**Product: 15-axis walking humanoid robot for teaching**

**Who needs it and why**
- An education authority buys by tender for secondary schools and technical colleges.
- Pupils program a two-legged robot and see how its joints work, so the mechanism must stay in view.
- Teachers repair it themselves. Spare parts should be few and easy to buy.

**What it must do**
- Move head, arms and legs by 15 driven joints.
- Walk unaided on a level, hard classroom floor.
- Hold 0.2 kg, tied or screwed to the end of either arm, with the arm stretched out.
- Walk for at least 15 minutes on a charge.
- Take programs from a school computer by USB, and commands from a plug-in remote receiver.

**Size and mass**
- Standing height: at most 400 mm, to fit the store shelves.
- Mass ready to walk: at most 2.2 kg, so that a pupil can lift it with one hand.

**Use and safety**
- Dry rooms, 10 to 30 °C, several lessons a day.
- Supply below 12 V.
- One switch on the front cuts all drives.
- It will fall. A fall on its back from standing must not damage the battery or electronics.
- The battery is changed without tools.
- Any drive can be replaced with hand tools.

**Volume and cost**
- 2,000 a year.
- Low price weighs heavily in the tender. This is a product at the cheap end of the middle range.

**Maker**
- A sheet-metal shop with hand assembly.
- It can't make motors or gears; drives must be bought complete.
- Special tooling must pay for itself at this volume.

# The design

**1. Sharing out fifteen joints**

Each leg gets four axes (hip roll, hip pitch, knee, ankle roll), each arm three (shoulder pitch, shoulder roll, elbow) and the head one.

The alternative is five axes a leg and two an arm. An ankle pitch axis adds one joint module of 46.5 mm, which takes the height from 358 to 405 mm unless other links shrink. It also costs the elbow, which folds an arm for balance. The price of four axes is that the sole stays flat under an upright body only when knee and hip pitch turn by opposite angles. The robot can't squat straight down, and with no yaw axis in the legs it turns only by skidding its soles.

**2. One drive for every joint**

A standard hobby servo is cheap, sold everywhere and complete with gears and position control. The MG996R weighs 55 g and gives 1.08 N m at stall on 6 V. I allow half, 0.54 N m, for steady work.

- **Shoulder roll, arm level:** the load needs 0.2 × 9.81 × 0.149 = 0.29 N m. The arm's own weight adds about 0.13, so 0.42 N m.
- **Shoulder pitch:** with the roll joint at 150° and the arm brought level in front, the load's lever is 158 mm. That is 0.31 N m, or about 0.46 with the arm.
- **Elbow:** 0.2 × 9.81 × 0.0705 = 0.14 N m, plus a little for the forearm.
- **Knee:** a 10° stride moves the body 104 × sin 10° = 18 mm, and the knee lies 10.5 mm ahead of the ankle. With 1.7 kg above it, 1.7 × 9.81 × 0.0285 = 0.48 N m.
- **Hip roll, upright on one leg:** the axes are 45 mm from the middle. With 0.4 kg in each leg and 1.1 kg in the rest, 9.81 × (1.1 × 0.045 + 0.4 × 0.09) = 0.84 N m. That is too near stall.

So the robot leans over the stance foot before it lifts the other, with one arm out and one folded. I estimate 0.57 N m at the hip as the foot leaves the floor. That is slightly above the steady allowance and comes back at every step, so it stays open: unless a heat test clears these servos, the hips need stronger ones, which add a second spare part.

**3. A joint held at both ends**

A leg hung on the servo's shaft alone would load it with about 16 N at 26 mm, or 0.42 N m of bending. Instead, a U bracket spans the servo from its horn to a 3 × 8 × 4 flanged bearing on the far side. Twelve joints work this way.

- The U is 52 mm inside. Horn face to pivot nut is 51.4, so it slides on with 0.6 to spare.
- The bearing's outer ring can slide 0.5 mm in its seat. The horn alone places the bracket, and bending errors don't squeeze the joint.
- M4 screws fill the servo's ear holes and put the shaft within 0.3 mm of the bearing's line.

The head and both shoulder pitch joints hang on the servo shaft alone. This saves room and parts, but a loaded arm held sideways puts about 0.55 N m of bending on that shaft. That is more than the leg's 0.42, and not yet settled: if the shafts wear in tests, both shoulders need a second bearing too.

**4. Links from a few folded shapes**

Moulded shells would hide the joints and need many moulds. Brackets of 2 mm aluminium 5052-H32 leave everything visible. All but the feet and the two plates around the control board share one pattern: an 8 mm hole with four M3 holes on a 14 mm circle. The horn's threads lie on the same circle.

- **Holder:** its base lies 14.5 mm from the shaft. Half the case (9.85), a screw head (2.4) and the sheet (2) need 14.25.
- **Short U, 32 mm reach:** the near end of the servo unit turns inside it.
- **Long U, 52 mm reach:** the far end turns inside it, with a tab's corner about 40 mm from the shaft. A short U would be hit. Two back to back set hip pitch and knee 104 mm apart.
- **Shoulder bracket:** carries the roll axis 32 mm out and 21 mm up from the pitch horn.
- **Waist beam:** a channel 90 mm long and 30 high that carries both hips, both shoulders and the chest column, with the battery inside.
- **Feet:** 63 × 108 mm, 27 mm apart when upright.

The chest column is another short U on its side. Its pierced web is the weak section: 10.6 mm of metal is left between the holes. The robot's weight on its head gives 19 × 31 / 7.07 = 83 N/mm², against a yield of about 190. A hand's full push would bend it, from about 43 N on, so the column needs a thicker web or a brace before release.

**5. Power without a regulator**

Fifteen servos draw up to 15 × 2.5 = 37.5 A at stall. A two-cell lithium-polymer pack reaches 8.4 V and would need a regulator of that size. Two LiFePO4 cells give 6.6 V, and 7.2 V freshly charged, so they feed the servos directly. MG996R data sheets allow 7.2 V at most, and some only 6.6, so the supplier must confirm the limit. The pack holds 1.7 Ah and delivers 42 A.

The board splits the supply into two banks, each with a 20 A fuse and an electronic switch. The small toggle in the chest works both switches, so it carries no motor current. Each servo output has a resettable fuse.

**6. Falls and loose leads**

The board stands behind the beam under a guard with four rubber bumpers. Bumpers, spacers and standoffs line up with the edges of the beam's flanges, so a fall bypasses the board's middle. A moulded tray walls the battery off from the screws in the beam.

Each servo lead is tied to every link it crosses. No loop spans more than one joint, and no pull reaches its plug.

**7. Processes by quantity**

- **Progressive dies:** holders (28,000 a year), short U brackets (14,000), long U brackets and L brackets (8,000 each). U bearing seats are reamed in line after bending.
- **Laser, with bending where needed:** beam, shoulder brackets, paddles, feet, carrier and guard, at 2,000 to 4,000 each. Dies would have too few parts to pay for them.
- **Two-plate mould:** the battery tray, in ABS V0, because its catch and pocket come in one piece.
- **Steel-rule die:** the foam pad that presses the battery into its tray.
- **Board making:** the control board, in FR4, etched and soldered.
- **Bought:** servos, horns, bearings, fasteners, battery, connectors and toggle.

All bends have a 2 mm inside radius, one sheet thickness, to avoid cracks.

**Assembly**

1. Centre the servos electrically. Clinch pivot nuts into twelve holders.
2. Screw the head to the column, then the column to the beam. Fit the toggle.
3. Bolt on the L brackets and the hip and shoulder holders.
4. Bolt every other holder to its neighbour before its servo covers the screws.
5. Fit servos and horns. Use square nuts where no spanner fits; they stop against the case.
6. Screw the shoulder brackets to the pitch horns. Slide each U over its servo, screw it to the horn, push in the bearing and fit the pivot screw.
7. Stick the foam pad in the beam. Slide in carrier, tray and board from behind, and screw the carrier to both flanges. Plug in and tie the leads, then fit the guard.
8. Slide in the battery from the beam's right end.

**Service**

- **Battery:** lift the right arm out of the way, unplug the battery, press back the catch and push the pack out from the left.
- **Servo:** take off the guard, unplug the lead and cut its ties. Remove the pivot screw, bearing and horn screws, slide off the U, then undo four ear screws. The head comes off by its four neck screws, reached inside the column with a short angled key; a shoulder pitch servo needs the arm off first. The carrier covers the hip roll pivot screws, so for a hip roll servo every lead is unplugged and cut loose from the carrier, and carrier, tray and board are drawn out first.

**Check against the brief**

- 15 driven joints, in view: met.
- Height up to 400 mm: met, 358 mm.
- Mass up to 2.2 kg: met by estimate, 1.9 kg; to be weighed.
- 0.2 kg at either arm: to be tested. The torque is about 0.46 N m, within the 0.54 that I allow, but the servo has no steady rating. The paddles don't grip. Wear of the unsupported shoulder shafts is to be tested.
- Unaided walking: to be tested, above all hip heating and the grip of bare metal soles.
- 15 minutes a charge: to be tested. The pack allows 1.7 / 0.25 = 6.8 A on average; I expect about 20 minutes, which needs 5.1 A. All servos moving at once draw 13.5 A, and would empty it in under 8 minutes. If walking averages above 6.8 A, pack, tray and beam must grow.
- USB and remote receiver: not shown. Both belong to the board's circuit, whose small parts aren't laid out here. A USB socket and a receiver header must be added where the guard leaves them in reach, then tested.
- Below 12 V: met, 7.2 V at most.
- One front switch: to be tested. The toggle carries only a signal, and the switches that it works belong to the board's circuit. The joints have no brakes, so the robot goes limp and must be supported.
- Fall on the back: to be tested.
- Battery without tools: met.
- Drive replaced with hand tools: met, though the square-nut places are tight, and a shop-bought servo needs its lead fitted to length and a keyed plug crimped on.
- Few, common spares: met for the drives, as one servo type serves all fifteen joints. Brackets, tray and control board come only from the maker.
- Several lessons a day: to be tested, for wear of the servos.
- Dry rooms, 10 to 30 °C: to be tested at 30 °C, where the servos run hottest.
- Tooling that pays for itself: not costed. The tray's mould, at 2,000 a year, is the doubtful one; its cost per tray must be compared with a folded tray's before it is ordered.
- Low price: not costed. The whole parts list must be priced before the tender.

design.py (build123d, millimetres) builds the pieces and their assembly, and ends with product, the parts list, where each made piece names the folder of its shop programs. Its other words: bodies: what moves as one, the first standing still; joins: how the copies of a body hold; joints: a tree, each at 0 in the pose drawn; cables: drawn only; order: each copy with the way it comes from, and how far; show: about six seconds of the product at work; yearly: how many are made in a year; spec: the ratings, loads, sizes and flows of such a product; drives: what moves each axis; tools: tool points with their payload; balances: it walks, flies, swims or balances. Part 1 of 2:

FILE: design.py
"""15-axis servo-bracket biped: hobby servos in bent aluminium brackets. It faces -y, and its left is +x."""

import functools
import math
from collections import defaultdict

from build123d import *


# Sheet, and the hole pattern that every bracket shares with the 25T disc horn
T = 2
BEND_R = 2  # one sheet thickness, so that the bends don't crack
STRIP = 25
CENTRE_HOLE = 8
BOLT_HOLE = 3.2
BOLT_R = 7
CORNER_R = 2
NOTCH_R = 1

# U brackets; a reach runs from the back of the web to the axis
U_SPAN = 56
U_INSIDE = U_SPAN / 2 - T
SHORT_REACH = 32
LONG_REACH = 52
ARM_HOLE = 20
ARM_HOLE_PITCH = 16
WEB_HOLE = 21.5
SHOULDER_REACH = 32
SHOULDER_RISE = 21
SHOULDER_SLANT = 45
SHOULDER_CROOK_R = 3
SHOULDER_BACK_R = 20

# Standard-size servo; heights run along its shaft from the middle of the U bracket
SERVO_L = 40.7
SERVO_W = 19.7
SERVO_H = 42.9
SERVO_CORNER_R = 1.5
SHAFT_OFFSET = 10.5
HORN_WEB = 1.5
SPLINE_TOP = U_INSIDE - HORN_WEB
SERVO_FLOOR = SPLINE_TOP - SERVO_H
EAR_SEAT = SERVO_FLOOR + 26.7
EAR_T = 2.5
EAR_L = 54
EAR_W = 18.6
EAR_HOLE = 4.4
EAR_SLOT = 2.6
EAR_PITCH = (49.5, 10)
EAR_RIB = (1.2, 2)
CASE_TOP = SERVO_FLOOR + 33.7
DECK_TOP = SERVO_FLOOR + 36.7
DECK_INSET = 2.5
DECK_CHAMFER = 1.2
COLLARS = ((13.5, DECK_TOP + 1.2), (10.5, DECK_TOP + 2.4))
PIN_BOSS = (4.5, 0.5)
PIN_BOSS_AT = -11.2
LABEL_RECESS = (16, 11, 0.2)
LABEL_AT = -19.5
SEAMS = (SERVO_FLOOR + 6, EAR_SEAT - 3)
SEAM = 0.3
CASE_SCREW_PITCH = (15, 36)
CASE_SCREW_HEAD = (3.4, 1.3)
GROMMET = (6.5, 3, 3.6)
LEAD_AT = (0, SERVO_L / 2 - SHAFT_OFFSET + GROMMET[1], SERVO_FLOOR + 4)
SPLINE_TEETH = 25
SPLINE_D = 5.9
SPLINE_ROOT_D = 5.4
SPLINE_L = 3.5
SPLINE_TAP = 6

# Horn
HORN_D = 20
HORN_T = 3
HORN_H = 4.8
HORN_HUB_D = 9
HORN_CHAMFER = 0.3
SPLINE_PLAY = 0.04

# Idler: flanged ball bearing F693, 3 x 8 x 4
BEARING_D = 8
BEARING_W = 4
BEARING_BORE = 3
BEARING_FLANGE = (9.5, 0.9)
BEARING_RACES = (4.6, 6.6)
SEAT = BEARING_D + 0.01  # H7, a push fit; both arms have it, so that a bracket goes on either way round
SEAT_LEAD_IN = 0.3
BEARING_FLOAT = 0.5  # the horn alone places the arms: the outer ring slides in its seat by what the bends stray
BEARING_FACE = -U_SPAN / 2 - BEARING_FLANGE[1] - BEARING_FLOAT
PIVOT_NUT = 3  # a standoff clinched in the holder's wall: it stands 1 proud, and touches the inner ring alone
WALL_BACK = BEARING_FACE + BEARING_W + PIVOT_NUT - T

# Servo holder
HOLDER_L = 58
HOLDER_W = 37
AXIS_H = 14.5
WALL_L = 43
WALL_H = 25.5
TAB_GAP = 41.2
TAB_H = 24
TAB_HOLE = 4.2
TAB_RELIEF = (2, 3)
WING_FROM = -19
WING_HOLE = 4
WING_HOLES = (-13.5, -3.5)
MIDDLE_PATTERN = -10.5

# L bracket, waist beam, paddle, foot
L_LONG = 25.5
L_SHORT = AXIS_H + T
BEAM_L = 90
BEAM_H = 30
BEAM_PITCH = 34.5
BEAM_FRONT = 33
BEAM_BACK = 12
BEAM_TAIL = 60  # the width over which both flanges run on to the carrier
PADDLE_PITCH = 37
FOOT_W = 63
FOOT_TOE = 66
FOOT_HEEL = 42
FOOT_R = 8
TOE_HOLE = 15
TOE_PITCH = 25
TOE_EDGE = 16.5
SINK_D = 6.5  # takes the ISO 7046 M3 head 0.1 below the sole

# Screws (thread, head diameter, head height) and nuts (thread, across flats, height)
PAN_M3 = (3, 5.6, 2.4)
PAN_M4 = (4, 8, 3.1)
BUTTON_M3 = (3, 5.7, 1.65)
BUTTON_KEY = 2
TAPPING = (2.9, 5.5, 2.4)
SUNK_M3 = (3, 5.5, 1.65)
SUNK_BELOW = SINK_D / 2 - SUNK_M3[0] / 2 - SUNK_M3[2]
NUT_M3 = (3, 5.5, 2.4)
NUT_M4 = (4, 7, 3.2)
THIN_NUT_M3 = (3, 5.5, 1.5)
SQUARE_NUT_M4 = (4, 7, 2.2)
CLINCH = (6.3, 1.5, 4.2, 0.9)
STANDOFF_D = 4.2

# Battery, measured like the beam; it lies in a tray in the beam, and slides out of its right end
BATTERY = (84, 36, 17)
BATTERY_R = 1.5
BATTERY_AT = Vector(1, -11, BEAM_H / 2)
BATTERY_PLAY = 0.3
PAD = (56, 14, 3)  # foam, squeezed to 2
TRAY_WALL = 1.5
TRAY_DRAFT = 0.5
TRAY_END_LEAN = 3  # the ends of floor and roof draw in toward the mouth, and the mould's halves shut along them
TRAY_FILLET = 0.6
TRAY_STOP = 8
RUNNER = 1.8
RUNNER_X = 20
RUNNER_PLAY = 0.1
CATCH = (32, 10)
CATCH_SLOT = 1.5
BARB = (2.5, 0.5, 8)  # height, land and width
TRAY_SCREWS = (-3, 25)
BOSS_D = 6.4
BOSS_DRAFT = 1
BOSS_CORE = 3.6
BOSS_PILOT = (2.5, 9)  # where the screw's tip lies; it narrows to 2.2

# Carrier, board and guard, one behind the other at the back of the beam
CARRIER_Y = 24
CARRIER_RIM = 6  # a clinched standoff's distance from the edge
TONGUE_W = 32
TONGUE_TIP = 10.5
TONGUE_RELIEF = (2, 1.5)  # width, and depth past the bend
CARRIER_SCREW_Y = 15.5
CARRIER_SCREW_X = (10, 11.5)  # below, between the hips' holders; above, beside the head
LUG = (50, 11, 68)  # how far the lugs for the leads reach from the middle, their width and their height
LEAD_TIE_Z = 30
STANDOFF_L = 8
BOARD = (82, 58, 1.6)
BOARD_R = 3
BOARD_Z = 9
POST_X = 24  # the four posts stand on the edges of the beam's flanges
SPACER = (5.5, 25, 6)  # across flats, length, and thread at either end
GUARD = (88, 62)
GUARD_R = 5
VENT = (4, 36)
VENT_PITCH = 8
VENT_COUNT = 5
BUMPER = (15, 12.5, 10)
BUMPER_SINK = 6.8
BUMPER_SEAT = 2.8
BUMPER_WASHER = (8.4, 1)

# Plugs and ties
PIN_PITCH = 2.54
PIN = (0.64, 7.5, 3.4)
PIN_HOLE = 1.2
HEADER = (5.8, 3.2)
HEADER_WALL = (1, 11.7)
HEADER_X = 35.5
HEADER_PITCH = 6.8
HEADER_ROWS = 8
SWITCH_HEADER_AT = (-15, 24.5)
PLUG = (4.8, 12.8)
PLUG_RIB = 1
PLUG_PLAY = 0.1
PLUG_GRIP = 0.02
XT60_AT = (0, 15)
XT60 = (15.6, 8.4, 18.3)
XT60_MOUTH = 16.4
XT60_KEY = 2.8
XT60_SHROUD = (0.8, 7.5)
XT60_PITCH = 7.2
XT60_PIN = (2.5, 2.7)  # pin and hole
XT60_LUG = (1.5, 1.8)
XT60_LUG_AT = (13.5, 6)
XT60_TAIL = 3
XT60_PLUG_H = 8
TIE = (2.5, 1)
TIE_HEAD = (4.7, 3.6, 5)
TIE_SLOT = (4, 2)
LEAD_TIE_GRIP = 5
LIMB_TIE_GRIP = 11.8
WIRE = 1.3
SUPPLY_WIRE = 3.4

# Toggle in the middle hole of the chest column
SWITCH_CASE = (13.2, 7.9, 9.7)
SWITCH_BUSH = (6, 9)
SWITCH_THREAD = 0.75
SWITCH_SETBACK = 6  # from the column's front to the case: the robot lies on its toes and head before the lever touches
SWITCH_LEVER = (3, 5)
SWITCH_PIVOT = 6.9
SWITCH_TILT = 12.5
SWITCH_PITCH = 4.7
SWITCH_PIN = (0.8, 2, 4.2)
PANEL_NUT = (6, 8, 2)
PANEL_WASHER = (12, 0.6)
WASHER_TAB = (2, 6.5)  # width and reach

LEAN = -5
SPREAD = 29
HIP_PITCH = -11
HEAD_TURN = -2
ARM_POSE = {1: (4, 91, -6.5), -1: (87, 0, -5)}

X, Y, Z = Vector(1, 0, 0), Vector(0, 1, 0), Vector(0, 0, 1)
ON_FLOOR = (Align.CENTER, Align.CENTER, Align.MIN)
HANGING = (Align.CENTER, Align.CENTER, Align.MAX)
FROM_EDGE = (Align.CENTER, Align.MIN)


def grid(across, along):
    return [(x * across / 2, y * along / 2) for x in (-1, 1) for y in (-1, 1)]


def ring(angle=0):
    return [(BOLT_R * math.cos(math.radians(angle + a)), BOLT_R * math.sin(math.radians(angle + a))) for a in range(0, 360, 90)]


@functools.cache
def horn_pattern(angle=0, centre=CENTRE_HOLE):
    with BuildSketch() as pattern:
        Circle(centre / 2)
        with PolarLocations(BOLT_R, 4, angle):
            Circle(BOLT_HOLE / 2)
    return pattern.sketch


def spline_points(play=0.0):
    """The 25T servo spline: flat crests and flat roots."""
    pitch = 2 * math.pi / SPLINE_TEETH
    tooth = ((SPLINE_ROOT_D, -0.4), (SPLINE_D, -0.1), (SPLINE_D, 0.1), (SPLINE_ROOT_D, 0.4))
    return [(-(d + play) / 2 * math.sin((k + f) * pitch), (d + play) / 2 * math.cos((k + f) * pitch)) for k in range(SPLINE_TEETH) for d, f in tooth]


def arm_holes(reach):
    """How far the spare holes of a U bracket's arm lie from the back of its web."""
    return range(reach - ARM_HOLE, 2 * (T + BEND_R), -ARM_HOLE_PITCH)


def wall_holes():
    """The holder's wall has a horn pattern about each of the two places where the shaft can lie."""
    return [(side * SHAFT_OFFSET + x, AXIS_H + z) for side in (-1, 1) for x, z in ring()]


PIVOT_HOLES = [(side * SHAFT_OFFSET, AXIS_H) for side in (-1, 1)]  # as wide as the clinched pivot nut
BASE_PATTERNS = [(-SHAFT_OFFSET, 0), (SHAFT_OFFSET, 0), (0, MIDDLE_PATTERN)]
FOOT_SCREWS = [(side * EAR_PITCH[0] / 2, -y) for side in (-1, 1) for y in WING_HOLES]  # in the holder's wings, beside the servo
TOE_HOLES = [(x, y - FOOT_TOE + TOE_EDGE + TOE_PITCH / 2) for x, y in grid(TOE_PITCH, TOE_PITCH)]
SLANT = Vector(math.sin(math.radians(SHOULDER_SLANT)), math.cos(math.radians(SHOULDER_SLANT)))
SHOULDER_KNEE = SHOULDER_REACH - SHOULDER_RISE / math.tan(math.radians(SHOULDER_SLANT))
SHOULDER_MITRE = STRIP / 2 * math.tan(math.radians(SHOULDER_SLANT / 2))
FLANGES = (T / 2, BEAM_H - T / 2)
CARRIER_SCREWS = [[(side * x, CARRIER_SCREW_Y) for side in (-1, 1)] for x in CARRIER_SCREW_X]
POSTS = [(side * POST_X, z - BOARD_Z) for side in (-1, 1) for z in FLANGES]
CARRIER_H = BEAM_H - T + 2 * CARRIER_RIM
LEAD_SLOTS = [(x, BOARD_Z + z) for x, z in grid(2 * (LUG[0] - LEAD_TIE_GRIP) - TIE_SLOT[1], 2 * LEAD_TIE_Z)]
VENTS = [((k - (VENT_COUNT - 1) / 2) * VENT_PITCH, 0) for k in range(VENT_COUNT)]
HEADER_YS = [(row - (HEADER_ROWS - 1) / 2) * HEADER_PITCH for row in range(HEADER_ROWS)]
XT60_PINS = [(side * XT60_PITCH / 2, 0) for side in (-1, 1)]
XT60_LUGS = [(side * XT60_LUG_AT[0] / 2, XT60_LUG_AT[1]) for side in (-1, 1)]
TRAY_MOUTH = BATTERY_AT.Y - BATTERY[1] / 2
TRAY_BACK = BATTERY_AT.Y + BATTERY[1] / 2
TRAY_FLARE = BATTERY[1] * math.tan(math.radians(TRAY_DRAFT))
TRAY_INSIDE = BATTERY[2] + 2 * (BATTERY_PLAY + TRAY_FLARE)  # at its mouth
TRAY_ENDS = {side: Vector(side * (BEAM_L / 2 - depth * math.tan(math.radians(TRAY_DRAFT))), TRAY_MOUTH + depth)
             for side, depth in ((-1, BATTERY[1]), (1, BATTERY[1] - TRAY_STOP))}  # where the tray is longest: at the catch and at the stop
TRAY_LIPS = {side: Vector(end.X - side * (end.Y - TRAY_MOUTH) * math.tan(math.radians(TRAY_END_LEAN)), TRAY_MOUTH) for side, end in TRAY_ENDS.items()}


# ---------------------------------------------------------------- made pieces

def u_bracket(arm, height):
    """A U with its web on z = 0 and its arms, cut to the sketch arm, at both ends of x."""
    with BuildPart() as bracket:
        with BuildSketch(Plane.XZ):
            RectangleRounded(U_SPAN, 2 * height, BEND_R + T, align=FROM_EDGE)
            with Locations((0, T)):
                RectangleRounded(2 * U_INSIDE, 2 * height, BEND_R, align=FROM_EDGE, mode=Mode.SUBTRACT)
        extrude(amount=2 * STRIP, both=True)
        extrude(arm, amount=U_SPAN, both=True, mode=Mode.INTERSECT)
        seats = bracket.edges().filter_by(GeomType.CIRCLE).filter_by(lambda edge: math.isclose(edge.radius, SEAT / 2)).group_by(Axis.X)
        chamfer(seats[0] + seats[-1], SEAT_LEAD_IN)
        with BuildSketch():
            add(horn_pattern())
            with Locations((-WEB_HOLE, 0), (WEB_HOLE, 0)):
                Circle(BOLT_HOLE / 2)
        extrude(amount=T, mode=Mode.SUBTRACT)
    return bracket.part


def straight_arm(reach):
    with BuildSketch(Plane.YZ) as arm:
        Rectangle(STRIP, reach, align=FROM_EDGE)
        with Locations((0, reach)):
            Circle(STRIP / 2)
            add(horn_pattern(0, SEAT), mode=Mode.SUBTRACT)
        with Locations(*[(0, z) for z in arm_holes(reach)]):
            Circle(BOLT_HOLE / 2, mode=Mode.SUBTRACT)
    return arm.sketch


def make_short_u():
    return u_bracket(straight_arm(SHORT_REACH), SHORT_REACH + STRIP)


def make_long_u():
    return u_bracket(straight_arm(LONG_REACH), LONG_REACH + STRIP)


def make_shoulder_u():
    eye, half = Vector(SHOULDER_RISE, SHOULDER_REACH), Vector(SLANT.Y, -SLANT.X) * STRIP / 2
    crook, back = Vector(STRIP / 2, SHOULDER_KNEE - SHOULDER_MITRE), Vector(-STRIP / 2, SHOULDER_KNEE + SHOULDER_MITRE)
    with BuildSketch(Plane.YZ) as arm:
        Polygon((-STRIP / 2, 0), (STRIP / 2, 0), crook, eye + half, eye - half, back, align=None)
        fillet(arm.vertices().sort_by_distance(crook)[0], SHOULDER_CROOK_R)
        fillet(arm.vertices().sort_by_distance(back)[0], SHOULDER_BACK_R)
        with Locations(eye):
            Circle(STRIP / 2)
            add(horn_pattern(SHOULDER_SLANT, SEAT), mode=Mode.SUBTRACT)
        with Locations(eye - SLANT * ARM_HOLE):
            Circle(BOLT_HOLE / 2, mode=Mode.SUBTRACT)
    return u_bracket(arm.sketch, SHOULDER_REACH + STRIP)


def make_holder():
    """Base on z = 0; the servo lies on its side above it, shaft along +y, ears on the two tabs."""
    tab_w, tab_x, outer_r = (HOLDER_L - TAB_GAP) / 2, (HOLDER_L + TAB_GAP) / 4, BEND_R + T
    base_from, tab_root = WALL_BACK + outer_r, EAR_SEAT - outer_r
    with BuildPart() as holder:
        with BuildSketch() as base:
            with Locations((0, base_from)):
                Rectangle(WALL_L, tab_root - base_from, align=FROM_EDGE)
                Rectangle(TAB_GAP, HOLDER_W - outer_r, align=FROM_EDGE)
            with Locations((0, WING_FROM)):
                Rectangle(HOLDER_L, tab_root - WING_FROM, align=FROM_EDGE)
            with Locations(*[(side * (TAB_GAP - TAB_RELIEF[0]) / 2, TAB_RELIEF[1] + HOLDER_W / 2) for side in (-1, 1)]):
                SlotOverall(HOLDER_W, TAB_RELIEF[0], rotation=90, mode=Mode.SUBTRACT)
            wing_corners = base.vertices().filter_by_position(Axis.Y, WING_FROM - 0.1, WING_FROM + 0.1).sort_by(Axis.X)
            fillet([wing_corners[0], wing_corners[-1], *base.vertices().group_by(Axis.Y)[-1]], CORNER_R)
            fillet(base.vertices().filter_by_position(Axis.Y, WING_FROM - 0.1, WING_FROM + 0.1).sort_by(Axis.X)[1:3], NOTCH_R)
            with Locations(*BASE_PATTERNS):
                add(horn_pattern(), mode=Mode.SUBTRACT)
            with Locations(*[(side * EAR_PITCH[0] / 2, y) for side in (-1, 1) for y in WING_HOLES]):
                Circle(WING_HOLE / 2, mode=Mode.SUBTRACT)
        extrude(amount=T)
        with BuildSketch(Plane.XZ.offset(-base_from)):
            Rectangle(WALL_L, T, align=FROM_EDGE)
        revolve(axis=Axis((0, base_from, outer_r), -X), revolution_arc=90)
        with BuildSketch(Plane.XZ.offset(-WALL_BACK)) as wall:
            with Locations((0, outer_r)):
                Rectangle(WALL_L, WALL_H - outer_r, align=FROM_EDGE)
            fillet(wall.vertices().group_by(Axis.Y)[-1], CORNER_R)
            with Locations(*wall_holes()):
                Circle(BOLT_HOLE / 2, mode=Mode.SUBTRACT)
            with Locations(*PIVOT_HOLES):
                Circle(STANDOFF_D / 2, mode=Mode.SUBTRACT)
        extrude(amount=-T)
        with BuildSketch(Plane.XZ.offset(-tab_root)):
            with Locations((-tab_x, 0), (tab_x, 0)):
                Rectangle(tab_w, T, align=FROM_EDGE)
        revolve(axis=Axis((0, tab_root, outer_r), X), revolution_arc=90)
        with BuildSketch(Plane.XZ.offset(-EAR_SEAT)) as tabs:
            with Locations((-tab_x, outer_r), (tab_x, outer_r)):
                Rectangle(tab_w, TAB_H - outer_r, align=FROM_EDGE)
            fillet(tabs.vertices().group_by(Axis.Y)[-1], CORNER_R)
            with Locations(*[(x, AXIS_H + z) for x, z in grid(*EAR_PITCH)]):
                Circle(TAB_HOLE / 2, mode=Mode.SUBTRACT)
        extrude(amount=T)
    return holder.part


def make_l_bracket():
    """Long leg on z = 0 along +y, short leg on y = 0 along +z."""
    outer_r = BEND_R + T
    with BuildPart() as bracket:
        for plane, reach, depth in ((Plane.XY, L_LONG, T), (Plane.XZ, L_SHORT, -T)):
            with BuildSketch(plane):
                with Locations((0, outer_r)):
                    Rectangle(STRIP, reach - outer_r, align=FROM_EDGE)
                with Locations((0, reach)):
                    Circle(STRIP / 2)
                    add(horn_pattern(), mode=Mode.SUBTRACT)
            extrude(amount=depth)
        with BuildSketch(Plane.XZ.offset(-outer_r)):
            Rectangle(STRIP, T, align=FROM_EDGE)
        revolve(axis=Axis((0, outer_r, outer_r), -X), revolution_arc=90)
    return bracket.part


def make_waist_beam():
    """A channel along x that opens to the back; the flanges' patterns lie on y = 0."""
    with BuildPart() as beam:
        with BuildSketch(Plane.YZ):
            with Locations((-BEAM_FRONT, 0)):
                RectangleRounded(2 * BEAM_L, BEAM_H, BEND_R + T, align=Align.MIN)
            with Locations((T - BEAM_FRONT, T)):
                RectangleRounded(2 * BEAM_L, BEAM_H - 2 * T, BEND_R, align=Align.MIN, mode=Mode.SUBTRACT)
        extrude(amount=BEAM_L / 2, both=True)
        with BuildSketch() as plan:
            with Locations((0, -BEAM_FRONT)):
                Rectangle(BEAM_L, BEAM_FRONT + BEAM_BACK, align=FROM_EDGE)
                Rectangle(BEAM_TAIL, BEAM_FRONT + CARRIER_Y, align=FROM_EDGE)
            fillet(plan.vertices().filter_by_position(Axis.Y, 0, CARRIER_Y), CORNER_R)
            with GridLocations(BEAM_PITCH, 0, 3, 1):
                add(horn_pattern(), mode=Mode.SUBTRACT)
        extrude(amount=BEAM_H, mode=Mode.INTERSECT)
        for z, screws in zip(FLANGES, CARRIER_SCREWS):
            with Locations(*[(x, y, z) for x, y in screws]):
                Cylinder(BOLT_HOLE / 2, T, mode=Mode.SUBTRACT)
        with BuildSketch(Plane.XZ.offset(BEAM_FRONT)):
            with Locations((0, BEAM_H / 2)):
                with GridLocations(BEAM_PITCH, 0, 3, 1):
                    add(horn_pattern())
        extrude(amount=-T, mode=Mode.SUBTRACT)
    return beam.part


def make_paddle():
    with BuildPart() as paddle:
        with BuildSketch():
            with Locations((0, PADDLE_PITCH / 2)):
                SlotCenterToCenter(PADDLE_PITCH, STRIP, rotation=90)
            with Locations((0, 0), (0, PADDLE_PITCH)):
                add(horn_pattern(), mode=Mode.SUBTRACT)
        extrude(amount=T)
    return paddle.part


def make_foot():
    """Sole on z = 0, toe toward -y."""
    with BuildPart() as foot:
        with BuildSketch():
            with Locations((0, -FOOT_TOE)):
                RectangleRounded(FOOT_W, FOOT_TOE + FOOT_HEEL, FOOT_R, align=FROM_EDGE)
            with Locations(*TOE_HOLES):
                Circle(TOE_HOLE / 2, mode=Mode.SUBTRACT)
        extrude(amount=T)
        with Locations(*[Pos(x, y) * Rot(180, 0, 0) for x, y in FOOT_SCREWS]):
            CounterSinkHole(BOLT_HOLE / 2, SINK_D / 2, counter_sink_angle=90)  # keeps the sole flat
    return foot.part


def make_carrier():
    """Closes the back of the beam: it stands on the edges of both flanges, and a tongue is screwed inside each."""
    outer_r = BEND_R + T
    root = BEAM_H / 2 - T - outer_r  # from the beam's middle to where a tongue's bend begins
    middle = Plane(origin=(0, CARRIER_Y, BEAM_H / 2), x_dir=X, z_dir=-Y)
    with BuildPart() as carrier:
        with BuildSketch(middle):
            Rectangle(2 * LUG[0], CARRIER_H)
            with Locations((0, root), Pos(0, -root) * Rot(0, 0, 180)):
                Rectangle(TONGUE_W, CARRIER_H, align=FROM_EDGE, mode=Mode.SUBTRACT)
            with Locations(*grid(TONGUE_W + TONGUE_RELIEF[0], 2 * (root - TONGUE_RELIEF[1]) + CARRIER_H)):
                SlotOverall(CARRIER_H, TONGUE_RELIEF[0], rotation=90, mode=Mode.SUBTRACT)
            with Locations((0, BOARD_Z - BEAM_H / 2)):
                with GridLocations(2 * LUG[0] - LUG[1], 0, 2, 1):
                    RectangleRounded(*LUG[1:], CORNER_R)
                with Locations(*POSTS):
                    Circle(STANDOFF_D / 2, mode=Mode.SUBTRACT)
            with Locations(*[(x, z - BEAM_H / 2) for x, z in LEAD_SLOTS]):
                SlotOverall(*TIE_SLOT, rotation=90, mode=Mode.SUBTRACT)
            with Locations(*[(x, 0) for x in TRAY_SCREWS]):
                Circle(BOLT_HOLE / 2, mode=Mode.SUBTRACT)
        extrude(amount=-T)
        for up, screws in zip((-1, 1), CARRIER_SCREWS):
            with BuildSketch(Plane.XY.offset(BEAM_H / 2 + up * root)):
                with Locations((0, CARRIER_Y)):
                    Rectangle(TONGUE_W, T, align=FROM_EDGE)
            revolve(axis=Axis((0, CARRIER_Y - BEND_R, BEAM_H / 2 + up * root), X * up), revolution_arc=90)
            with BuildSketch(Plane.XY.offset(BEAM_H / 2 + up * (root + BEND_R))) as tongue:
                with Locations((0, TONGUE_TIP)):
                    Rectangle(TONGUE_W, CARRIER_Y - BEND_R - TONGUE_TIP, align=FROM_EDGE)
                fillet(tongue.vertices().group_by(Axis.Y)[0], CORNER_R)
                with Locations(*screws):
                    Circle(CLINCH[2] / 2, mode=Mode.SUBTRACT)
            extrude(amount=up * T)
    return carrier.part


def tray_plane(y):
    return Plane(origin=(0, y, BEAM_H / 2), x_dir=X, z_dir=-Y)


def make_tray():
    """Walls the battery off from the screws in both flanges. It opens to the beam's web, rides on four runners, and has a catch at the right end."""
    left, right = (BATTERY_AT.X + side * (BATTERY[0] / 2 + BATTERY_PLAY) for side in (1, -1))
    tip, pilot = TRAY_ENDS[-1].X, CARRIER_Y - BOSS_PILOT[1]
    with BuildPart() as tray:
        with BuildSketch(tray_plane(TRAY_MOUTH)) as outside:
            Rectangle(BEAM_L, TRAY_INSIDE + 2 * TRAY_WALL)
            with GridLocations(2 * RUNNER_X, 0, 2, 1):
                Rectangle(RUNNER, BEAM_H - 2 * (T + RUNNER_PLAY))
            fillet([root for row in outside.vertices().group_by(Axis.Y)[1:3] for root in row.sort_by(Axis.X)[1:-1]], TRAY_FILLET)
        extrude(amount=BATTERY[1] + TRAY_WALL, dir=Y, taper=TRAY_DRAFT)
        with BuildSketch(tray_plane(TRAY_MOUTH)):
            with Locations((left + TRAY_FLARE - BEAM_L, 0)):
                RectangleRounded(2 * BEAM_L, TRAY_INSIDE, 2 * TRAY_FILLET)
        extrude(amount=BATTERY[1], dir=Y, taper=TRAY_DRAFT, mode=Mode.SUBTRACT)
        fillet(tray.edges().filter_by_position(Axis.Y, TRAY_BACK - 0.1, TRAY_BACK + 0.1).sort_by(Axis.X)[1:], TRAY_FILLET)
        with BuildSketch(tray_plane(TRAY_MOUTH)):  # a finger pushes the battery out from this end
            with Locations((left, 0)):
                Rectangle(BATTERY[2], TRAY_INSIDE)
        extrude(amount=BATTERY[1] - TRAY_STOP, dir=Y, taper=TRAY_DRAFT, mode=Mode.SUBTRACT)
        for side, end in TRAY_ENDS.items():
            with BuildSketch():
                Polygon(end, TRAY_LIPS[side], (side * BEAM_L, TRAY_MOUTH), (side * BEAM_L, end.Y), align=None)
            extrude(amount=BEAM_H, dir=Z, mode=Mode.SUBTRACT)
        with BuildSketch(tray_plane(TRAY_BACK)):
            with Locations((right, 0)):
                with GridLocations(0, CATCH[1] + CATCH_SLOT, 1, 2):
                    SlotOverall(2 * CATCH[0], CATCH_SLOT)
        extrude(amount=-TRAY_WALL, mode=Mode.SUBTRACT)
        with BuildSketch(Plane.XY.offset(BEAM_H / 2)):
            Polygon((tip, TRAY_BACK), (right - BARB[1], TRAY_BACK - BARB[0]), (right, TRAY_BACK - BARB[0]), (right, TRAY_BACK), align=None)
        extrude(amount=BARB[2] / 2, both=True)
        with BuildSketch(tray_plane(TRAY_BACK + TRAY_WALL)):
            with Locations(*[(x, 0) for x in TRAY_SCREWS]):
                Circle(BOSS_D / 2)
        extrude(amount=CARRIER_Y - TRAY_BACK - TRAY_WALL, dir=Y, taper=BOSS_DRAFT)
        fillet(tray.edges().filter_by(GeomType.CIRCLE).filter_by(lambda edge: math.isclose(edge.radius, BOSS_D / 2)), TRAY_FILLET)
        for d, start, end in ((BOSS_CORE, TRAY_BACK, pilot), (BOSS_PILOT[0], pilot, CARRIER_Y)):
            with BuildSketch(tray_plane(start)):
                with Locations(*[(x, 0) for x in TRAY_SCREWS]):
                    Circle(d / 2)
            extrude(amount=end - start, dir=Y, taper=BOSS_DRAFT, mode=Mode.SUBTRACT)
    return tray.part


def make_pad():
    """Self-adhesive foam on the beam's web; it presses the battery into its tray."""
    with BuildPart() as pad:
        with BuildSketch():
            RectangleRounded(*PAD[:2], CORNER_R)
        extrude(amount=PAD[2])
    return pad.part


def make_controller():
    """The bare 16-channel servo controller."""
    with BuildPart() as board:
        with BuildSketch():
            RectangleRounded(*BOARD[:2], BOARD_R)
            with Locations(*POSTS):
                Circle(BOLT_HOLE / 2, mode=Mode.SUBTRACT)
            with Locations(*[(side * HEADER_X, y) for side in (-1, 1) for y in HEADER_YS]):
                with GridLocations(PIN_PITCH, 0, 3, 1):
                    Circle(PIN_HOLE / 2, mode=Mode.SUBTRACT)
            with Locations(SWITCH_HEADER_AT):
                with GridLocations(PIN_PITCH, 0, 2, 1):
                    Circle(PIN_HOLE / 2, mode=Mode.SUBTRACT)
            with Locations(XT60_AT):
                for spots, (_, hole) in ((XT60_PINS, XT60_PIN), (XT60_LUGS, XT60_LUG)):
                    with Locations(*spots):
                        Circle(hole / 2, mode=Mode.SUBTRACT)
        extrude(amount=BOARD[2])
    return board.part


def make_guard():
    """Covers the board and its plugs, and carries the four bumpers that take a fall on the back."""
    with BuildPart() as guard:
        with BuildSketch():
            RectangleRounded(*GUARD, GUARD_R)
            with Locations(*POSTS):
                Circle(BOLT_HOLE / 2, mode=Mode.SUBTRACT)
            with Locations(*VENTS):
                SlotOverall(*VENT[::-1], rotation=90, mode=Mode.SUBTRACT)
        extrude(amount=T)
    return guard.part


# ---------------------------------------------------------------- bought pieces

def make_servo_case():
    """Shaft along z, lead toward +y."""
    middle, near_end, far_end = -SHAFT_OFFSET, SERVO_L / 2 - SHAFT_OFFSET, -SERVO_L / 2 - SHAFT_OFFSET
    with BuildPart() as case:
        with BuildSketch(Plane.XY.offset(SERVO_FLOOR)):
            with Locations((0, middle)):
                RectangleRounded(SERVO_W, SERVO_L, SERVO_CORNER_R)
        extrude(amount=CASE_TOP - SERVO_FLOOR)
        chamfer(case.edges().group_by(Axis.Z)[0], SEAM)
        with BuildSketch(*[Plane.XY.offset(z) for z in SEAMS]):
            with Locations((0, middle)):
                Rectangle(SERVO_W + 1, SERVO_L + 1)
                RectangleRounded(SERVO_W - SEAM, SERVO_L - SEAM, SERVO_CORNER_R, mode=Mode.SUBTRACT)
        extrude(amount=SEAM, mode=Mode.SUBTRACT)
        with BuildSketch(Plane.XY.offset(CASE_TOP)):
            Circle(SERVO_W / 2 - SEAM)
            with Locations((0, far_end + DECK_INSET)):
                Rectangle(SERVO_W - 2 * SEAM, -far_end - DECK_INSET, align=FROM_EDGE)
        extrude(amount=DECK_TOP - CASE_TOP)
        chamfer(case.edges().group_by(Axis.Z)[-1], DECK_CHAMFER)
        with Locations((0, LABEL_AT, DECK_TOP)):
            Box(*LABEL_RECESS, align=HANGING, mode=Mode.SUBTRACT)
        with Locations((0, PIN_BOSS_AT, DECK_TOP)):
            Cylinder(PIN_BOSS[0] / 2, PIN_BOSS[1], align=ON_FLOOR)
        for d, top in COLLARS:
            with Locations((0, 0, DECK_TOP)):
                Cylinder(d / 2, top - DECK_TOP, align=ON_FLOOR)
        with BuildSketch(Plane.XY.offset(EAR_SEAT)):
            with Locations((0, middle)):
                RectangleRounded(EAR_W, EAR_L, SERVO_CORNER_R)
                with Locations(*grid(*EAR_PITCH[::-1])):
                    Circle(EAR_HOLE / 2, mode=Mode.SUBTRACT)
                with Locations(*grid(EAR_PITCH[1], EAR_L)):
                    Rectangle(EAR_SLOT, EAR_HOLE, mode=Mode.SUBTRACT)
        extrude(amount=EAR_T)
        with BuildSketch(Plane.YZ):
            ear_top = EAR_SEAT + EAR_T
            Polygon((middle - EAR_L / 2, ear_top), (middle + EAR_L / 2, ear_top), (near_end, ear_top + EAR_RIB[1]), (far_end, ear_top + EAR_RIB[1]), align=None)
        extrude(amount=EAR_RIB[0] / 2, both=True)
        with Locations(LEAD_AT):
            Box(*GROMMET, align=(Align.CENTER, Align.MAX, Align.CENTER))
        with Locations(*[(x, middle + y, SERVO_FLOOR) for x, y in grid(*CASE_SCREW_PITCH)]):
            Cylinder(CASE_SCREW_HEAD[0] / 2 + 0.1, CASE_SCREW_HEAD[1], align=ON_FLOOR, mode=Mode.SUBTRACT)
        with Locations((0, 0, CASE_TOP)):
            Cylinder(SPLINE_D / 2 + 0.03, SPLINE_TOP - CASE_TOP, align=ON_FLOOR, mode=Mode.SUBTRACT)
    return case.part


def make_servo_screws():
    """The four long screws that close the case: only their heads, as one piece."""
    d, h = CASE_SCREW_HEAD
    with BuildPart() as screws:
        with Locations(*[(x, y - SHAFT_OFFSET, SERVO_FLOOR) for x, y in grid(*CASE_SCREW_PITCH)]):
            Cylinder(d / 2, h, align=ON_FLOOR)
            Box(0.6 * d, 0.15 * d, h, mode=Mode.SUBTRACT)
            Box(0.15 * d, 0.6 * d, h, mode=Mode.SUBTRACT)
    return screws.part


def make_servo_output():
    with BuildPart() as output:
        with Locations((0, 0, CASE_TOP)):
            Cylinder(SPLINE_D / 2, SPLINE_TOP - SPLINE_L - CASE_TOP, align=ON_FLOOR)
        with BuildSketch(Plane.XY.offset(SPLINE_TOP)):
            Polygon(*spline_points(), align=None)
        extrude(amount=-SPLINE_L)
        with Locations((0, 0, SPLINE_TOP)):
            Hole(PAN_M3[0] / 2, SPLINE_TAP)
    return output.part


def make_horn():
    """The face that takes the bracket lies on z = 0, the hub below it. The socket is the 25T, 5.9 mm servo spline."""
    with BuildPart() as horn:
        Cylinder(HORN_D / 2, HORN_T, align=HANGING)
        Cylinder(HORN_HUB_D / 2, HORN_H, align=HANGING)
        rims = horn.edges().filter_by(GeomType.CIRCLE)
        chamfer([*rims.group_by(SortBy.RADIUS)[-1], rims.sort_by(Axis.Z)[0]], HORN_CHAMFER)
        with BuildSketch(Plane.XY.offset(-HORN_H)):
            Polygon(*spline_points(SPLINE_PLAY), align=None)
        extrude(amount=HORN_H - HORN_WEB, mode=Mode.SUBTRACT)
        with Locations((0, 0, -HORN_H)):
            Cone(SPLINE_D / 2 + HORN_CHAMFER, SPLINE_D / 2 - HORN_CHAMFER, 2 * HORN_CHAMFER, align=ON_FLOOR, mode=Mode.SUBTRACT)
        Hole(BOLT_HOLE / 2)
        with PolarLocations(BOLT_R, 4):
            Hole(PAN_M3[0] / 2)
    return horn.part


def make_bearing_outer():
    """The flange's outer face lies on z = 0. Balls and shields are drawn as one with this ring."""
    with BuildPart() as outer:
        Cylinder(BEARING_D / 2, BEARING_W, align=ON_FLOOR)
        chamfer(outer.edges().group_by(Axis.Z)[-1], 0.15)
        Cylinder(BEARING_FLANGE[0] / 2, BEARING_FLANGE[1], align=ON_FLOOR)
        Hole(BEARING_RACES[0] / 2 + 0.02)
        with Locations((0, 0, 0), (0, 0, BEARING_W)):
            Cylinder(BEARING_RACES[1] / 2, 0.5, mode=Mode.SUBTRACT)  # the shields lie below both faces
    return outer.part


def make_bearing_inner():
    with BuildPart() as inner:
        Cylinder(BEARING_RACES[0] / 2, BEARING_W, align=ON_FLOOR)
        Hole(BEARING_BORE / 2)
    return inner.part


def make_pan_screw(size, length):
    """ISO 7045, and the tapping screw ISO 7049."""
    d, head_d, head_h = size
    with BuildPart() as screw:
        with BuildSketch(Plane.XZ):
            with BuildLine():
                Polyline((0.29 * head_d, head_h), (0, head_h), (0, -length), (0.38 * d, -length), (d / 2, 0.12 * d - length), (d / 2, 0), (head_d / 2, 0), (head_d / 2, 0.42 * head_h))
                RadiusArc((head_d / 2, 0.42 * head_h), (0.29 * head_d, head_h), -0.36 * head_d)
            make_face()
        revolve(axis=Axis.Z)
        with Locations((0, 0, head_h)):
            Box(d, 0.22 * d, 1.3 * head_h, mode=Mode.SUBTRACT)
            Box(0.22 * d, d, 1.3 * head_h, mode=Mode.SUBTRACT)
    return screw.part


def make_button_screw(length):
    """ISO 7380."""
    d, head_d, head_h = BUTTON_M3
    with BuildPart() as screw:
        with BuildSketch(Plane.XZ):
            with BuildLine():
                Polyline((0.22 * head_d, head_h), (0, head_h), (0, -length), (0.38 * d, -length), (d / 2, 0.12 * d - length), (d / 2, 0), (head_d / 2, 0), (head_d / 2, 0.15 * head_h))
                RadiusArc((head_d / 2, 0.15 * head_h), (0.22 * head_d, head_h), -0.6 * head_d)
            make_face()
        revolve(axis=Axis.Z)
        with BuildSketch(Plane.XY.offset(head_h)):
            RegularPolygon(BUTTON_KEY / 2, 6, major_radius=False)
        extrude(amount=-0.65 * head_h, mode=Mode.SUBTRACT)
    return screw.part


def make_sunk_screw(length):
    """ISO 7046, with the top of its head on z = 0."""
    d, head_d, head_h = SUNK_M3
    cone_h = (head_d - d) / 2
    with BuildPart() as screw:
        Cylinder(d / 2, length, align=HANGING)
        Cylinder(head_d / 2, head_h - cone_h, align=HANGING)
        with Locations((0, 0, -head_h)):
            Cone(d / 2, head_d / 2, cone_h, align=ON_FLOOR)
        Box(0.9 * d, 0.22 * d, 1.6 * head_h, mode=Mode.SUBTRACT)
        Box(0.22 * d, 0.9 * d, 1.6 * head_h, mode=Mode.SUBTRACT)
    return screw.part


def make_nut(size):
    """ISO 4032, and the thin ones."""
    d, flats, h = size
    with BuildPart() as nut:
        Cylinder(0.6 * flats, h, align=ON_FLOOR)
        chamfer(nut.edges().filter_by(GeomType.CIRCLE), 0.1 * flats)
        with BuildSketch():
            RegularPolygon(flats / 2, 6, major_radius=False)
        extrude(amount=h, mode=Mode.INTERSECT)
        Hole(d / 2)
    return nut.part


def make_square_nut():
    """DIN 562."""
    d, flats, h = SQUARE_NUT_M4
    with BuildPart() as nut:
        Box(flats, flats, h, align=ON_FLOOR)
        Hole(d / 2)
    return nut.part


def make_clinch_nut():
    body_d, body_h, shank_d, shank_h = CLINCH
    with BuildPart() as nut:
        Cylinder(body_d / 2, body_h, align=ON_FLOOR)
        Cylinder(shank_d / 2, shank_h, align=HANGING)
        Hole(NUT_M3[0] / 2)
    return nut.part


def make_standoff(length):
    """Self-clinching; its flush head is left off."""
    with BuildPart() as standoff:
        Cylinder(STANDOFF_D / 2, length, align=ON_FLOOR)
        Hole(NUT_M3[0] / 2)
    return standoff.part


def make_spacer():
    """A hexagon with an M3 stud below and an M3 hole above."""
    flats, length, thread = SPACER
    with BuildPart() as spacer:
        with BuildSketch():
            RegularPolygon(flats / 2, 6, major_radius=False)
        extrude(amount=length)
        Cylinder(NUT_M3[0] / 2, thread, align=HANGING)
        with Locations((0, 0, length)):
            Hole(NUT_M3[0] / 2, thread)
    return spacer.part


def make_bumper_washer():
    with BuildPart() as washer:
        with Locations((0, 0, BUMPER_SEAT)):
            Cylinder(BUMPER_WASHER[0] / 2, BUMPER_WASHER[1], align=HANGING)
        Hole(BOLT_HOLE / 2)
    return washer.part


def make_bumper():
    with BuildPart() as bumper:
        Cone(BUMPER[0] / 2, BUMPER[1] / 2, BUMPER[2], align=ON_FLOOR)
        fillet(bumper.edges().sort_by(Axis.Z)[-1], 1)
        with Locations((0, 0, BUMPER[2])):
            CounterBoreHole(BOLT_HOLE / 2, BUMPER_SINK / 2, BUMPER[2] - BUMPER_SEAT)
        with Locations((0, 0, BUMPER_SEAT)):
            Cylinder(BUMPER_WASHER[0] / 2, BUMPER_WASHER[1], align=HANGING, mode=Mode.SUBTRACT)
    return bumper.part


def make_battery():
    """Two flat cells and their protection board in a shrunk sleeve."""
    with BuildPart() as battery:
        Box(*BATTERY)
        fillet(battery.edges(), BATTERY_R)
    return battery.part


def make_tie(deep, wide):
    """Closed round something deep along y and wide along z, with its head toward +y and its tail cut off."""
    width, thick = TIE
    with BuildPart() as tie:
        with BuildSketch(Plane.YZ):
            RectangleRounded(deep + 2 * thick, wide + 2 * thick, 1.1 * thick)
            RectangleRounded(deep, wide, 0.1 * thick, mode=Mode.SUBTRACT)
        extrude(amount=width / 2, both=True)
        with Locations((0, deep / 2, 0)):
            Box(*TIE_HEAD, align=(Align.CENTER, Align.MIN, Align.CENTER))
    return tie.part


def make_header(poles):
    """Molex KK 254, upright; the board's top is z = 0. Its wall lets the plug in one way round only."""
    side, out, tail = PIN
    with BuildPart() as header:
        Box(poles * PIN_PITCH, *HEADER, align=ON_FLOOR)
        with Locations((0, HEADER[0] / 2)):
            Box((poles - 1) * PIN_PITCH, *HEADER_WALL, align=(Align.CENTER, Align.MAX, Align.MIN))
        with BuildSketch(Plane.XY.offset(-tail)):
            with GridLocations(PIN_PITCH, 0, poles, 1):
                Rectangle(side, side)
        extrude(amount=tail + HEADER[1] + out)
    return header.part


def make_plug(poles):
    """Molex KK 254: its contacts lie off its middle, and two ribs flank the header's wall."""
    ribs = poles * PIN_PITCH - PLUG_RIB / 2
    with BuildPart() as plug:
        with BuildSketch():
            with Locations((0, HEADER[0] / 2 - HEADER_WALL[0] - PLUG_PLAY)):
                Rectangle(ribs + PLUG_RIB, PLUG[0], align=(Align.CENTER, Align.MAX))
                with GridLocations(ribs, 0, 2, 1):
                    Rectangle(PLUG_RIB, PLUG_RIB, align=FROM_EDGE)
        extrude(amount=PLUG[1])
        with GridLocations(PIN_PITCH, 0, poles, 1):
            Box(PIN[0] - PLUG_GRIP, PIN[0] - PLUG_GRIP, PIN[1] + 1, align=ON_FLOOR, mode=Mode.SUBTRACT)
    return plug.part


def xt60_outline(inset):
    """XT60: square at the plus pole and bevelled at the minus pole, so that it goes in one way only."""
    with BuildSketch() as outline:
        Rectangle(XT60[0] - 2 * inset, XT60[1] - 2 * inset)
        chamfer(outline.vertices().group_by(Axis.X)[-1], XT60_KEY - inset * (2 - math.sqrt(2)))
    return outline.sketch


XT60_FACE = Plane(origin=(0, XT60_MOUTH, XT60[1] / 2), x_dir=-X, z_dir=Y)


def make_supply_socket():
    """It lies on the board, whose top is z = 0, with its mouth toward +y."""
    with BuildPart() as socket:
        extrude(XT60_FACE * xt60_outline(0), amount=-XT60[2])
        extrude(XT60_FACE * xt60_outline(XT60_SHROUD[0]), amount=-XT60_SHROUD[1], mode=Mode.SUBTRACT)
        for spots, (pin, _) in ((XT60_PINS, XT60_PIN), (XT60_LUGS, XT60_LUG)):
            with BuildSketch(Plane.XY.offset(-XT60_TAIL)):
                with Locations(*spots):
                    Circle(pin / 2)
            extrude(amount=XT60_TAIL + XT60[1] / 2)
    return socket.part


def make_supply_plug():
    with BuildPart() as plug:
        extrude(xt60_outline(0), amount=XT60_PLUG_H)
        extrude(xt60_outline(XT60_SHROUD[0] - PLUG_GRIP / 2), amount=-XT60_SHROUD[1])
    return plug.part


def make_switch_body():
    """Miniature toggle switch with solder lugs; its bush stands on z = 0. The nut and washer behind the panel are drawn as one with it."""
    with BuildPart() as body:
        Box(*SWITCH_CASE, align=HANGING)
        with Locations((0, 0, -SWITCH_CASE[2])):
            with GridLocations(SWITCH_PITCH, 0, 3, 1):
                Box(*SWITCH_PIN, align=HANGING)
        with Locations((0, 0, SWITCH_SETBACK - T)):
            Cylinder(PANEL_WASHER[0] / 2, PANEL_WASHER[1], align=HANGING)
        with BuildSketch(Plane.XY.offset(SWITCH_SETBACK - T - PANEL_WASHER[1])):
            RegularPolygon(PANEL_NUT[1] / 2, 6, major_radius=False)
        extrude(amount=-PANEL_NUT[2])
        Cylinder(SWITCH_BUSH[0] / 2, SWITCH_BUSH[1], align=ON_FLOOR)
        with Locations((0, 0, SWITCH_PIVOT - 0.36 * SWITCH_BUSH[0])):
            Cylinder(0.36 * SWITCH_BUSH[0] + 0.05, SWITCH_BUSH[1], align=ON_FLOOR, mode=Mode.SUBTRACT)
    return body.part


def make_panel_washer():
    """Its tab stands in a hole of the column's pattern; the key that holds the bush is left off."""
    (d, thick), (width, reach) = PANEL_WASHER, WASHER_TAB
    with BuildPart() as washer:
        Cylinder(d / 2, thick, align=ON_FLOOR)
        with Locations((reach, 0, thick)):
            Box(2 * thick, width, thick, align=(Align.MAX, Align.CENTER, Align.MAX))
            Box(thick, width, thick + T, align=(Align.MAX, Align.CENTER, Align.MAX))
        Hole(SWITCH_BUSH[0] / 2 + 0.1)
    return washer.part


def make_switch_lever():
    """About its pivot."""
    reach = SWITCH_BUSH[1] - SWITCH_PIVOT + SWITCH_LEVER[1] - SWITCH_LEVER[0] / 2
    with BuildPart() as lever:
        Sphere(0.36 * SWITCH_BUSH[0])
        Cone(0.17 * SWITCH_BUSH[0], SWITCH_LEVER[0] / 2 - 0.1, reach, align=ON_FLOOR)
        with Locations((0, 0, reach)):
            Sphere(SWITCH_LEVER[0] / 2)
    return lever.part


# ---------------------------------------------------------------- axes
# Places are given for the left half of the robot standing upright with its arms down, from the underside of the waist beam.
# side is 1 for the left and -1 for the right; every piece is symmetric about its own x = 0, so both sides share it.

HIP_ROLL = Vector(BEAM_PITCH + SHAFT_OFFSET, MIDDLE_PATTERN, -AXIS_H)
HIP = HIP_ROLL - Z * (SHORT_REACH + AXIS_H)
KNEE = HIP - Z * 2 * LONG_REACH
ANKLE = KNEE + Vector(MIDDLE_PATTERN, SHAFT_OFFSET, -AXIS_H - SHORT_REACH)
SOLE = ANKLE + Vector(SHAFT_OFFSET, 0, -AXIS_H - T)
SHOULDER = Vector(BEAM_PITCH - L_SHORT + T - WALL_BACK, 0, BEAM_H + L_LONG + 2 * SHAFT_OFFSET)
SHOULDER_ROLL = SHOULDER + Vector(U_INSIDE + SHOULDER_REACH, 0, SHOULDER_RISE)
ELBOW = SHOULDER_ROLL - Z * (2 * SHAFT_OFFSET + L_LONG + SHORT_REACH)
PADDLE_TIP = ELBOW + Vector(AXIS_H + T / 2, 0, -2 * SHAFT_OFFSET - PADDLE_PITCH - STRIP / 2)
NECK = Vector(0, 0, BEAM_H + U_SPAN + U_INSIDE)
SIDES = {1: "left", -1: "right"}

# The two lowest joints of each leg lay the sole flat
KNEE_PITCH = math.degrees(math.atan(math.tan(math.radians(LEAN)) / math.cos(math.radians(SPREAD)))) - HIP_PITCH
ANKLE_ROLL = -math.degrees(math.asin(math.cos(math.radians(LEAN)) * math.sin(math.radians(SPREAD))))


def at(side, origin, y, z):
    origin, y, z = (Vector(side * v.X, v.Y, v.Z) for v in map(Vector, (origin, y, z)))
    return Location(Plane(origin, y.cross(z), z))


def swing(side, centre, axis, angle):
    centre = Vector(side * centre.X, centre.Y, centre.Z)
    return Location(centre) * Location((0, 0, 0), (axis.X, side * axis.Y, side * axis.Z), angle) * Location(-centre)


def spot(place, *point):
    return [round(v, 4) for v in (place * Pos(*point)).position]


def way(place, *direction):
    return [round(v, 6) for v in (place * Pos(*direction)).position - place.position]


lean = Rot(LEAN, 0, 0)
left_foot = lean * swing(1, HIP_ROLL, -Y, SPREAD) * swing(1, HIP, -X, HIP_PITCH) * swing(1, KNEE, -X, KNEE_PITCH) * swing(1, ANKLE, -Y, ANKLE_ROLL)
links = {"torso": Pos(0, 0, -spot(left_foot, *SOLE)[2]) * lean}
joints, drawn = [], {}


def hinge(name, on, moves, side, centre, axis, pose, limits):
    links[moves], drawn[name] = links[on] * swing(side, centre, axis, pose), pose
    joints.append({"name": name, "type": "hinge", "on": on, "moves": moves, "at": spot(links[on], side * centre.X, centre.Y, centre.Z),
                   "axis": way(links[on], axis.X, side * axis.Y, side * axis.Z), "range": [round(limit - pose, 2) for limit in limits]})


hinge("head yaw", "torso", "head", 1, NECK, Z, HEAD_TURN, (-90, 90))

for side, s in SIDES.items():
    hinge(f"{s} shoulder pitch", "torso", f"{s} shoulder", side, SHOULDER, -X, ARM_POSE[side][0], (-90, 90))
    hinge(f"{s} shoulder roll", f"{s} shoulder", f"{s} upper arm", side, SHOULDER_ROLL, -Y, ARM_POSE[side][1], (0, 150))
    hinge(f"{s} elbow", f"{s} upper arm", f"{s} forearm", side, ELBOW, -Y, ARM_POSE[side][2], (-90, 90))
    hinge(f"{s} hip roll", "torso", f"{s} hip", side, HIP_ROLL, -Y, SPREAD, (-10, 60))
    hinge(f"{s} hip pitch", f"{s} hip", f"{s} leg", side, HIP, -X, HIP_PITCH, (-70, 70))
    hinge(f"{s} knee", f"{s} leg", f"{s} ankle", side, KNEE, -X, KNEE_PITCH, (-70, 70))
    hinge(f"{s} ankle roll", f"{s} ankle", f"{s} foot", side, ANKLE, -Y, ANKLE_ROLL, (-35, 35))


# ---------------------------------------------------------------- copies, in the order of assembly
# Screws and nuts in metal are set with medium thread locker, which is not listed as a join

places, bodies = defaultdict(list), {body: [] for body in links}
joins, drives, servos, tied_to = [], [], {}, defaultdict(dict)


def put(piece, body, place):
    places[piece].append(place)
    bodies[body].append(f"{piece}-{len(places[piece])}")
    return bodies[body][-1]


def step(copies, place, *moves):
    """The copies come to their seat along the moves, which are given in place's axes from the seat outward."""
    if len(moves) == 1:
        return {"put": copies, "from": way(place, *moves[0].normalized()), "travel": moves[0].length}
    return {"put": copies, "path": [way(place, *move) for move in moves]}


def group(name, steps):
    return {"group": name, "steps": steps}


def bolts(body, face, screw_way=(Z * 60,), nut_way=(-Z * 60,), screw="Bracket screw", nut="Bracket nut"):
    """Four M3 screws and nuts through two sheets; the heads bear on z = 0 of face."""
    screws = [put(screw, body, face * Pos(x, y)) for x, y in ring()]
    nuts = [put(nut, body, face * Pos(x, y, -2 * T) * Rot(180, 0, 0)) for x, y in ring()]
    return [step(screws, face, *screw_way), step(nuts, face, *nut_way)]


class Module:
    """A servo in its holder. out: the way its shaft points; lead: the end that the shaft is at; base: the side that the holder's base is on."""

    def __init__(self, joint, body, side, centre, out, lead, base):
        self.joint, self.body = joint, body
        self.servo = links[body] * at(side, centre, lead, out)
        self.holder = links[body] * at(side, centre - lead * SHAFT_OFFSET + base * AXIS_H, out, -base)
        self.shaft_x = math.copysign(SHAFT_OFFSET, (self.holder.inverse() * self.servo).position.X)
        self.copy = put("Servo holder", body, self.holder)

    def fit_holder(self, travel=40):
        """The pivot nut is clinched into the loose holder from the servo's side, so that its screw draws it tighter."""
        name, nut = f"{self.joint} holder", put("Pivot nut", self.body, self.servo * Pos(0, 0, WALL_BACK + T - PIVOT_NUT))
        joins.append([nut, self.copy, "press"])  # self-clinched: the sheet flows into its groove
        return [group(name, [{"put": [self.copy]}, step([nut], self.servo, Z * 60)]), step([f"@{name}"], self.holder, Z * travel)]

    def base_bolts(self, x, y):
        return bolts(self.body, self.holder * Pos(x, y, T))

    def ear_bolts(self, end, nut="Servo nut"):
        """The M4 shanks fill the holes of ear and tab, and set the shaft on the idler's axis within 0.3.
        The screw next to the base comes first, while a spanner reaches its nut past the other's place."""
        face = self.servo * Pos(0, end * EAR_PITCH[0] / 2 - SHAFT_OFFSET, EAR_SEAT + EAR_T)
        steps = []
        for seat in sorted((face * Pos(k * EAR_PITCH[1] / 2, 0) for k in (-1, 1)), key=lambda seat: (self.holder.inverse() * seat).position.Z):
            steps += [step([put("Servo screw", self.body, seat)], face, Z * 60),
                      step([put(nut, self.body, seat * Pos(0, 0, -EAR_T - T) * Rot(180, 0, 0))], self.holder, -Y * 4, Z * 60)]
        return steps

    def fit_servo(self, horn_body, horn_place, far_nut="Servo nut"):
        """The servo, its four ear screws and its horn, which belongs to the link across the joint.
        Where no spanner has room behind the far tab, its nuts are square, and stop with a corner against the case."""
        unit, horn = servo_with_horn(self.joint, self.body, self.servo, horn_body, horn_place)
        return [step(unit, self.holder, Z * 60), *self.ear_bolts(1), *self.ear_bolts(-1, far_nut), step([horn], self.servo, Z * 40)]


def servo_with_horn(joint, body, place, horn_body, horn_place):
    case, heads, output = put("Servo case", body, place), put("Servo case screws", body, place), put("Servo output", horn_body, horn_place)
    servos[joint] = (body, place)
    # Stall torque and unloaded speed on 6 V; the servo has no steady rating, so half of stall stands for it
    drives.append({"joint": joint, "by": [case, output], "rated": 0.54, "peak": 1.08, "speed": 430})
    return [case, heads, output], put("Horn", horn_body, horn_place * Pos(0, 0, U_INSIDE))


def horn_screws(body, horn_place, moves=(Z * 40,), screw="Horn screw"):
    screws = [put(screw, body, horn_place * Pos(x, y, U_SPAN / 2)) for x, y in ring()]
    screws.append(put("Horn screw", body, horn_place * Pos(0, 0, U_INSIDE)))
    return [step(screws, horn_place, *moves)]


def close_joint(module, horn_body, horn_place):
    """The U passes over horn and pivot nut with 0.6 to spare, four screws hold it to the horn, and a fifth holds the horn to the shaft.
    Then the bearing is pushed into the other arm from outside, and the pivot screw clamps its inner ring to the nut."""
    seat = horn_place * Pos(0, 0, BEARING_FACE)
    rings = [put("Bearing outer ring", horn_body, seat), put("Bearing inner ring", module.body, seat)]
    screw = put("Pivot screw", module.body, module.servo * Pos(0, 0, BEARING_FACE) * Rot(180, 0, 0))
    return [*horn_screws(horn_body, horn_place), step(rings, seat, -Z * 20), step([screw], module.servo, -Z * 30)]


def leg(side, s):
    """From the hip's U bracket down to the foot, as steps that end with the leg on the hip roll servo."""
    hip, thigh, ankle, foot = (f"{s} {link}" for link in ("hip", "leg", "ankle", "foot"))
    hip_horn, thigh_horn, knee_horn, ankle_horn = (links[hip] * at(side, HIP_ROLL, Z, -Y), links[thigh] * at(side, HIP, Z, X),
                                                    links[thigh] * at(side, KNEE, -Z, X), links[ankle] * at(side, ANKLE, -Z, -Y))
    upper = Module(f"{s} hip pitch", hip, side, HIP, X, -Y, Z)
    hip_u = put("Short U bracket", hip, links[hip] * at(side, HIP_ROLL - Z * SHORT_REACH, X, Z))
    steps = [{"put": [hip_u]}, *upper.fit_holder(), *upper.base_bolts(upper.shaft_x, 0), *upper.fit_servo(thigh, thigh_horn)]

    web = links[thigh] * at(side, HIP - Z * LONG_REACH, Y, Z)
    top_u, low_u = put("Long U bracket", thigh, web), put("Long U bracket", thigh, web * Rot(180, 0, 0))
    steps += [group(f"{s} H link", [{"put": [top_u]}, step([low_u], web, -Z * 20), *bolts(thigh, web * Pos(0, 0, T), (Z * 80,), (-Z * 80,))]),
              step([f"@{s} H link"], web, -Z * 60), *close_joint(upper, thigh, thigh_horn)]

    lower = Module(f"{s} knee", ankle, side, KNEE, X, -Y, -Z)
    ankle_u = put("Short U bracket", ankle, links[ankle] * at(side, ANKLE + Z * SHORT_REACH, X, -Z))
    steps += [group(f"{s} ankle link", [{"put": [ankle_u]}, *lower.fit_holder(), *lower.base_bolts(0, MIDDLE_PATTERN), *lower.fit_servo(thigh, knee_horn)]),
              step([f"@{s} ankle link"], web, -Z * 60), *close_joint(lower, thigh, knee_horn)]

    roll = Module(f"{s} ankle roll", foot, side, ANKLE, -Y, -X, -Z)
    sole = links[foot] * at(side, SOLE, Y, Z)
    plate = put("Foot plate", foot, sole)
    screws = [put("Foot screw", foot, sole * Pos(x, y, SUNK_BELOW) * Rot(180, 0, 0)) for x, y in FOOT_SCREWS]
    nuts = [put("Bracket nut", foot, sole * Pos(x, y, 2 * T)) for x, y in FOOT_SCREWS]
    steps += [group(f"{s} foot", [{"put": [plate]}, *roll.fit_holder(), step(screws, sole, -Z * 20), step(nuts, sole, Z * 40), *roll.fit_servo(ankle, ankle_horn)]),
              step([f"@{s} foot"], links[ankle], -Z * 60), *close_joint(roll, ankle, ankle_horn)]
    tied_to[side].update(ankle=ankle_u, shin=low_u, thigh=top_u, hip=upper.copy)
    return [group(f"{s} leg", steps), step([f"@{s} leg"], links[hip], -Z * 60), *close_joint(hips[side], hip, hip_horn)]
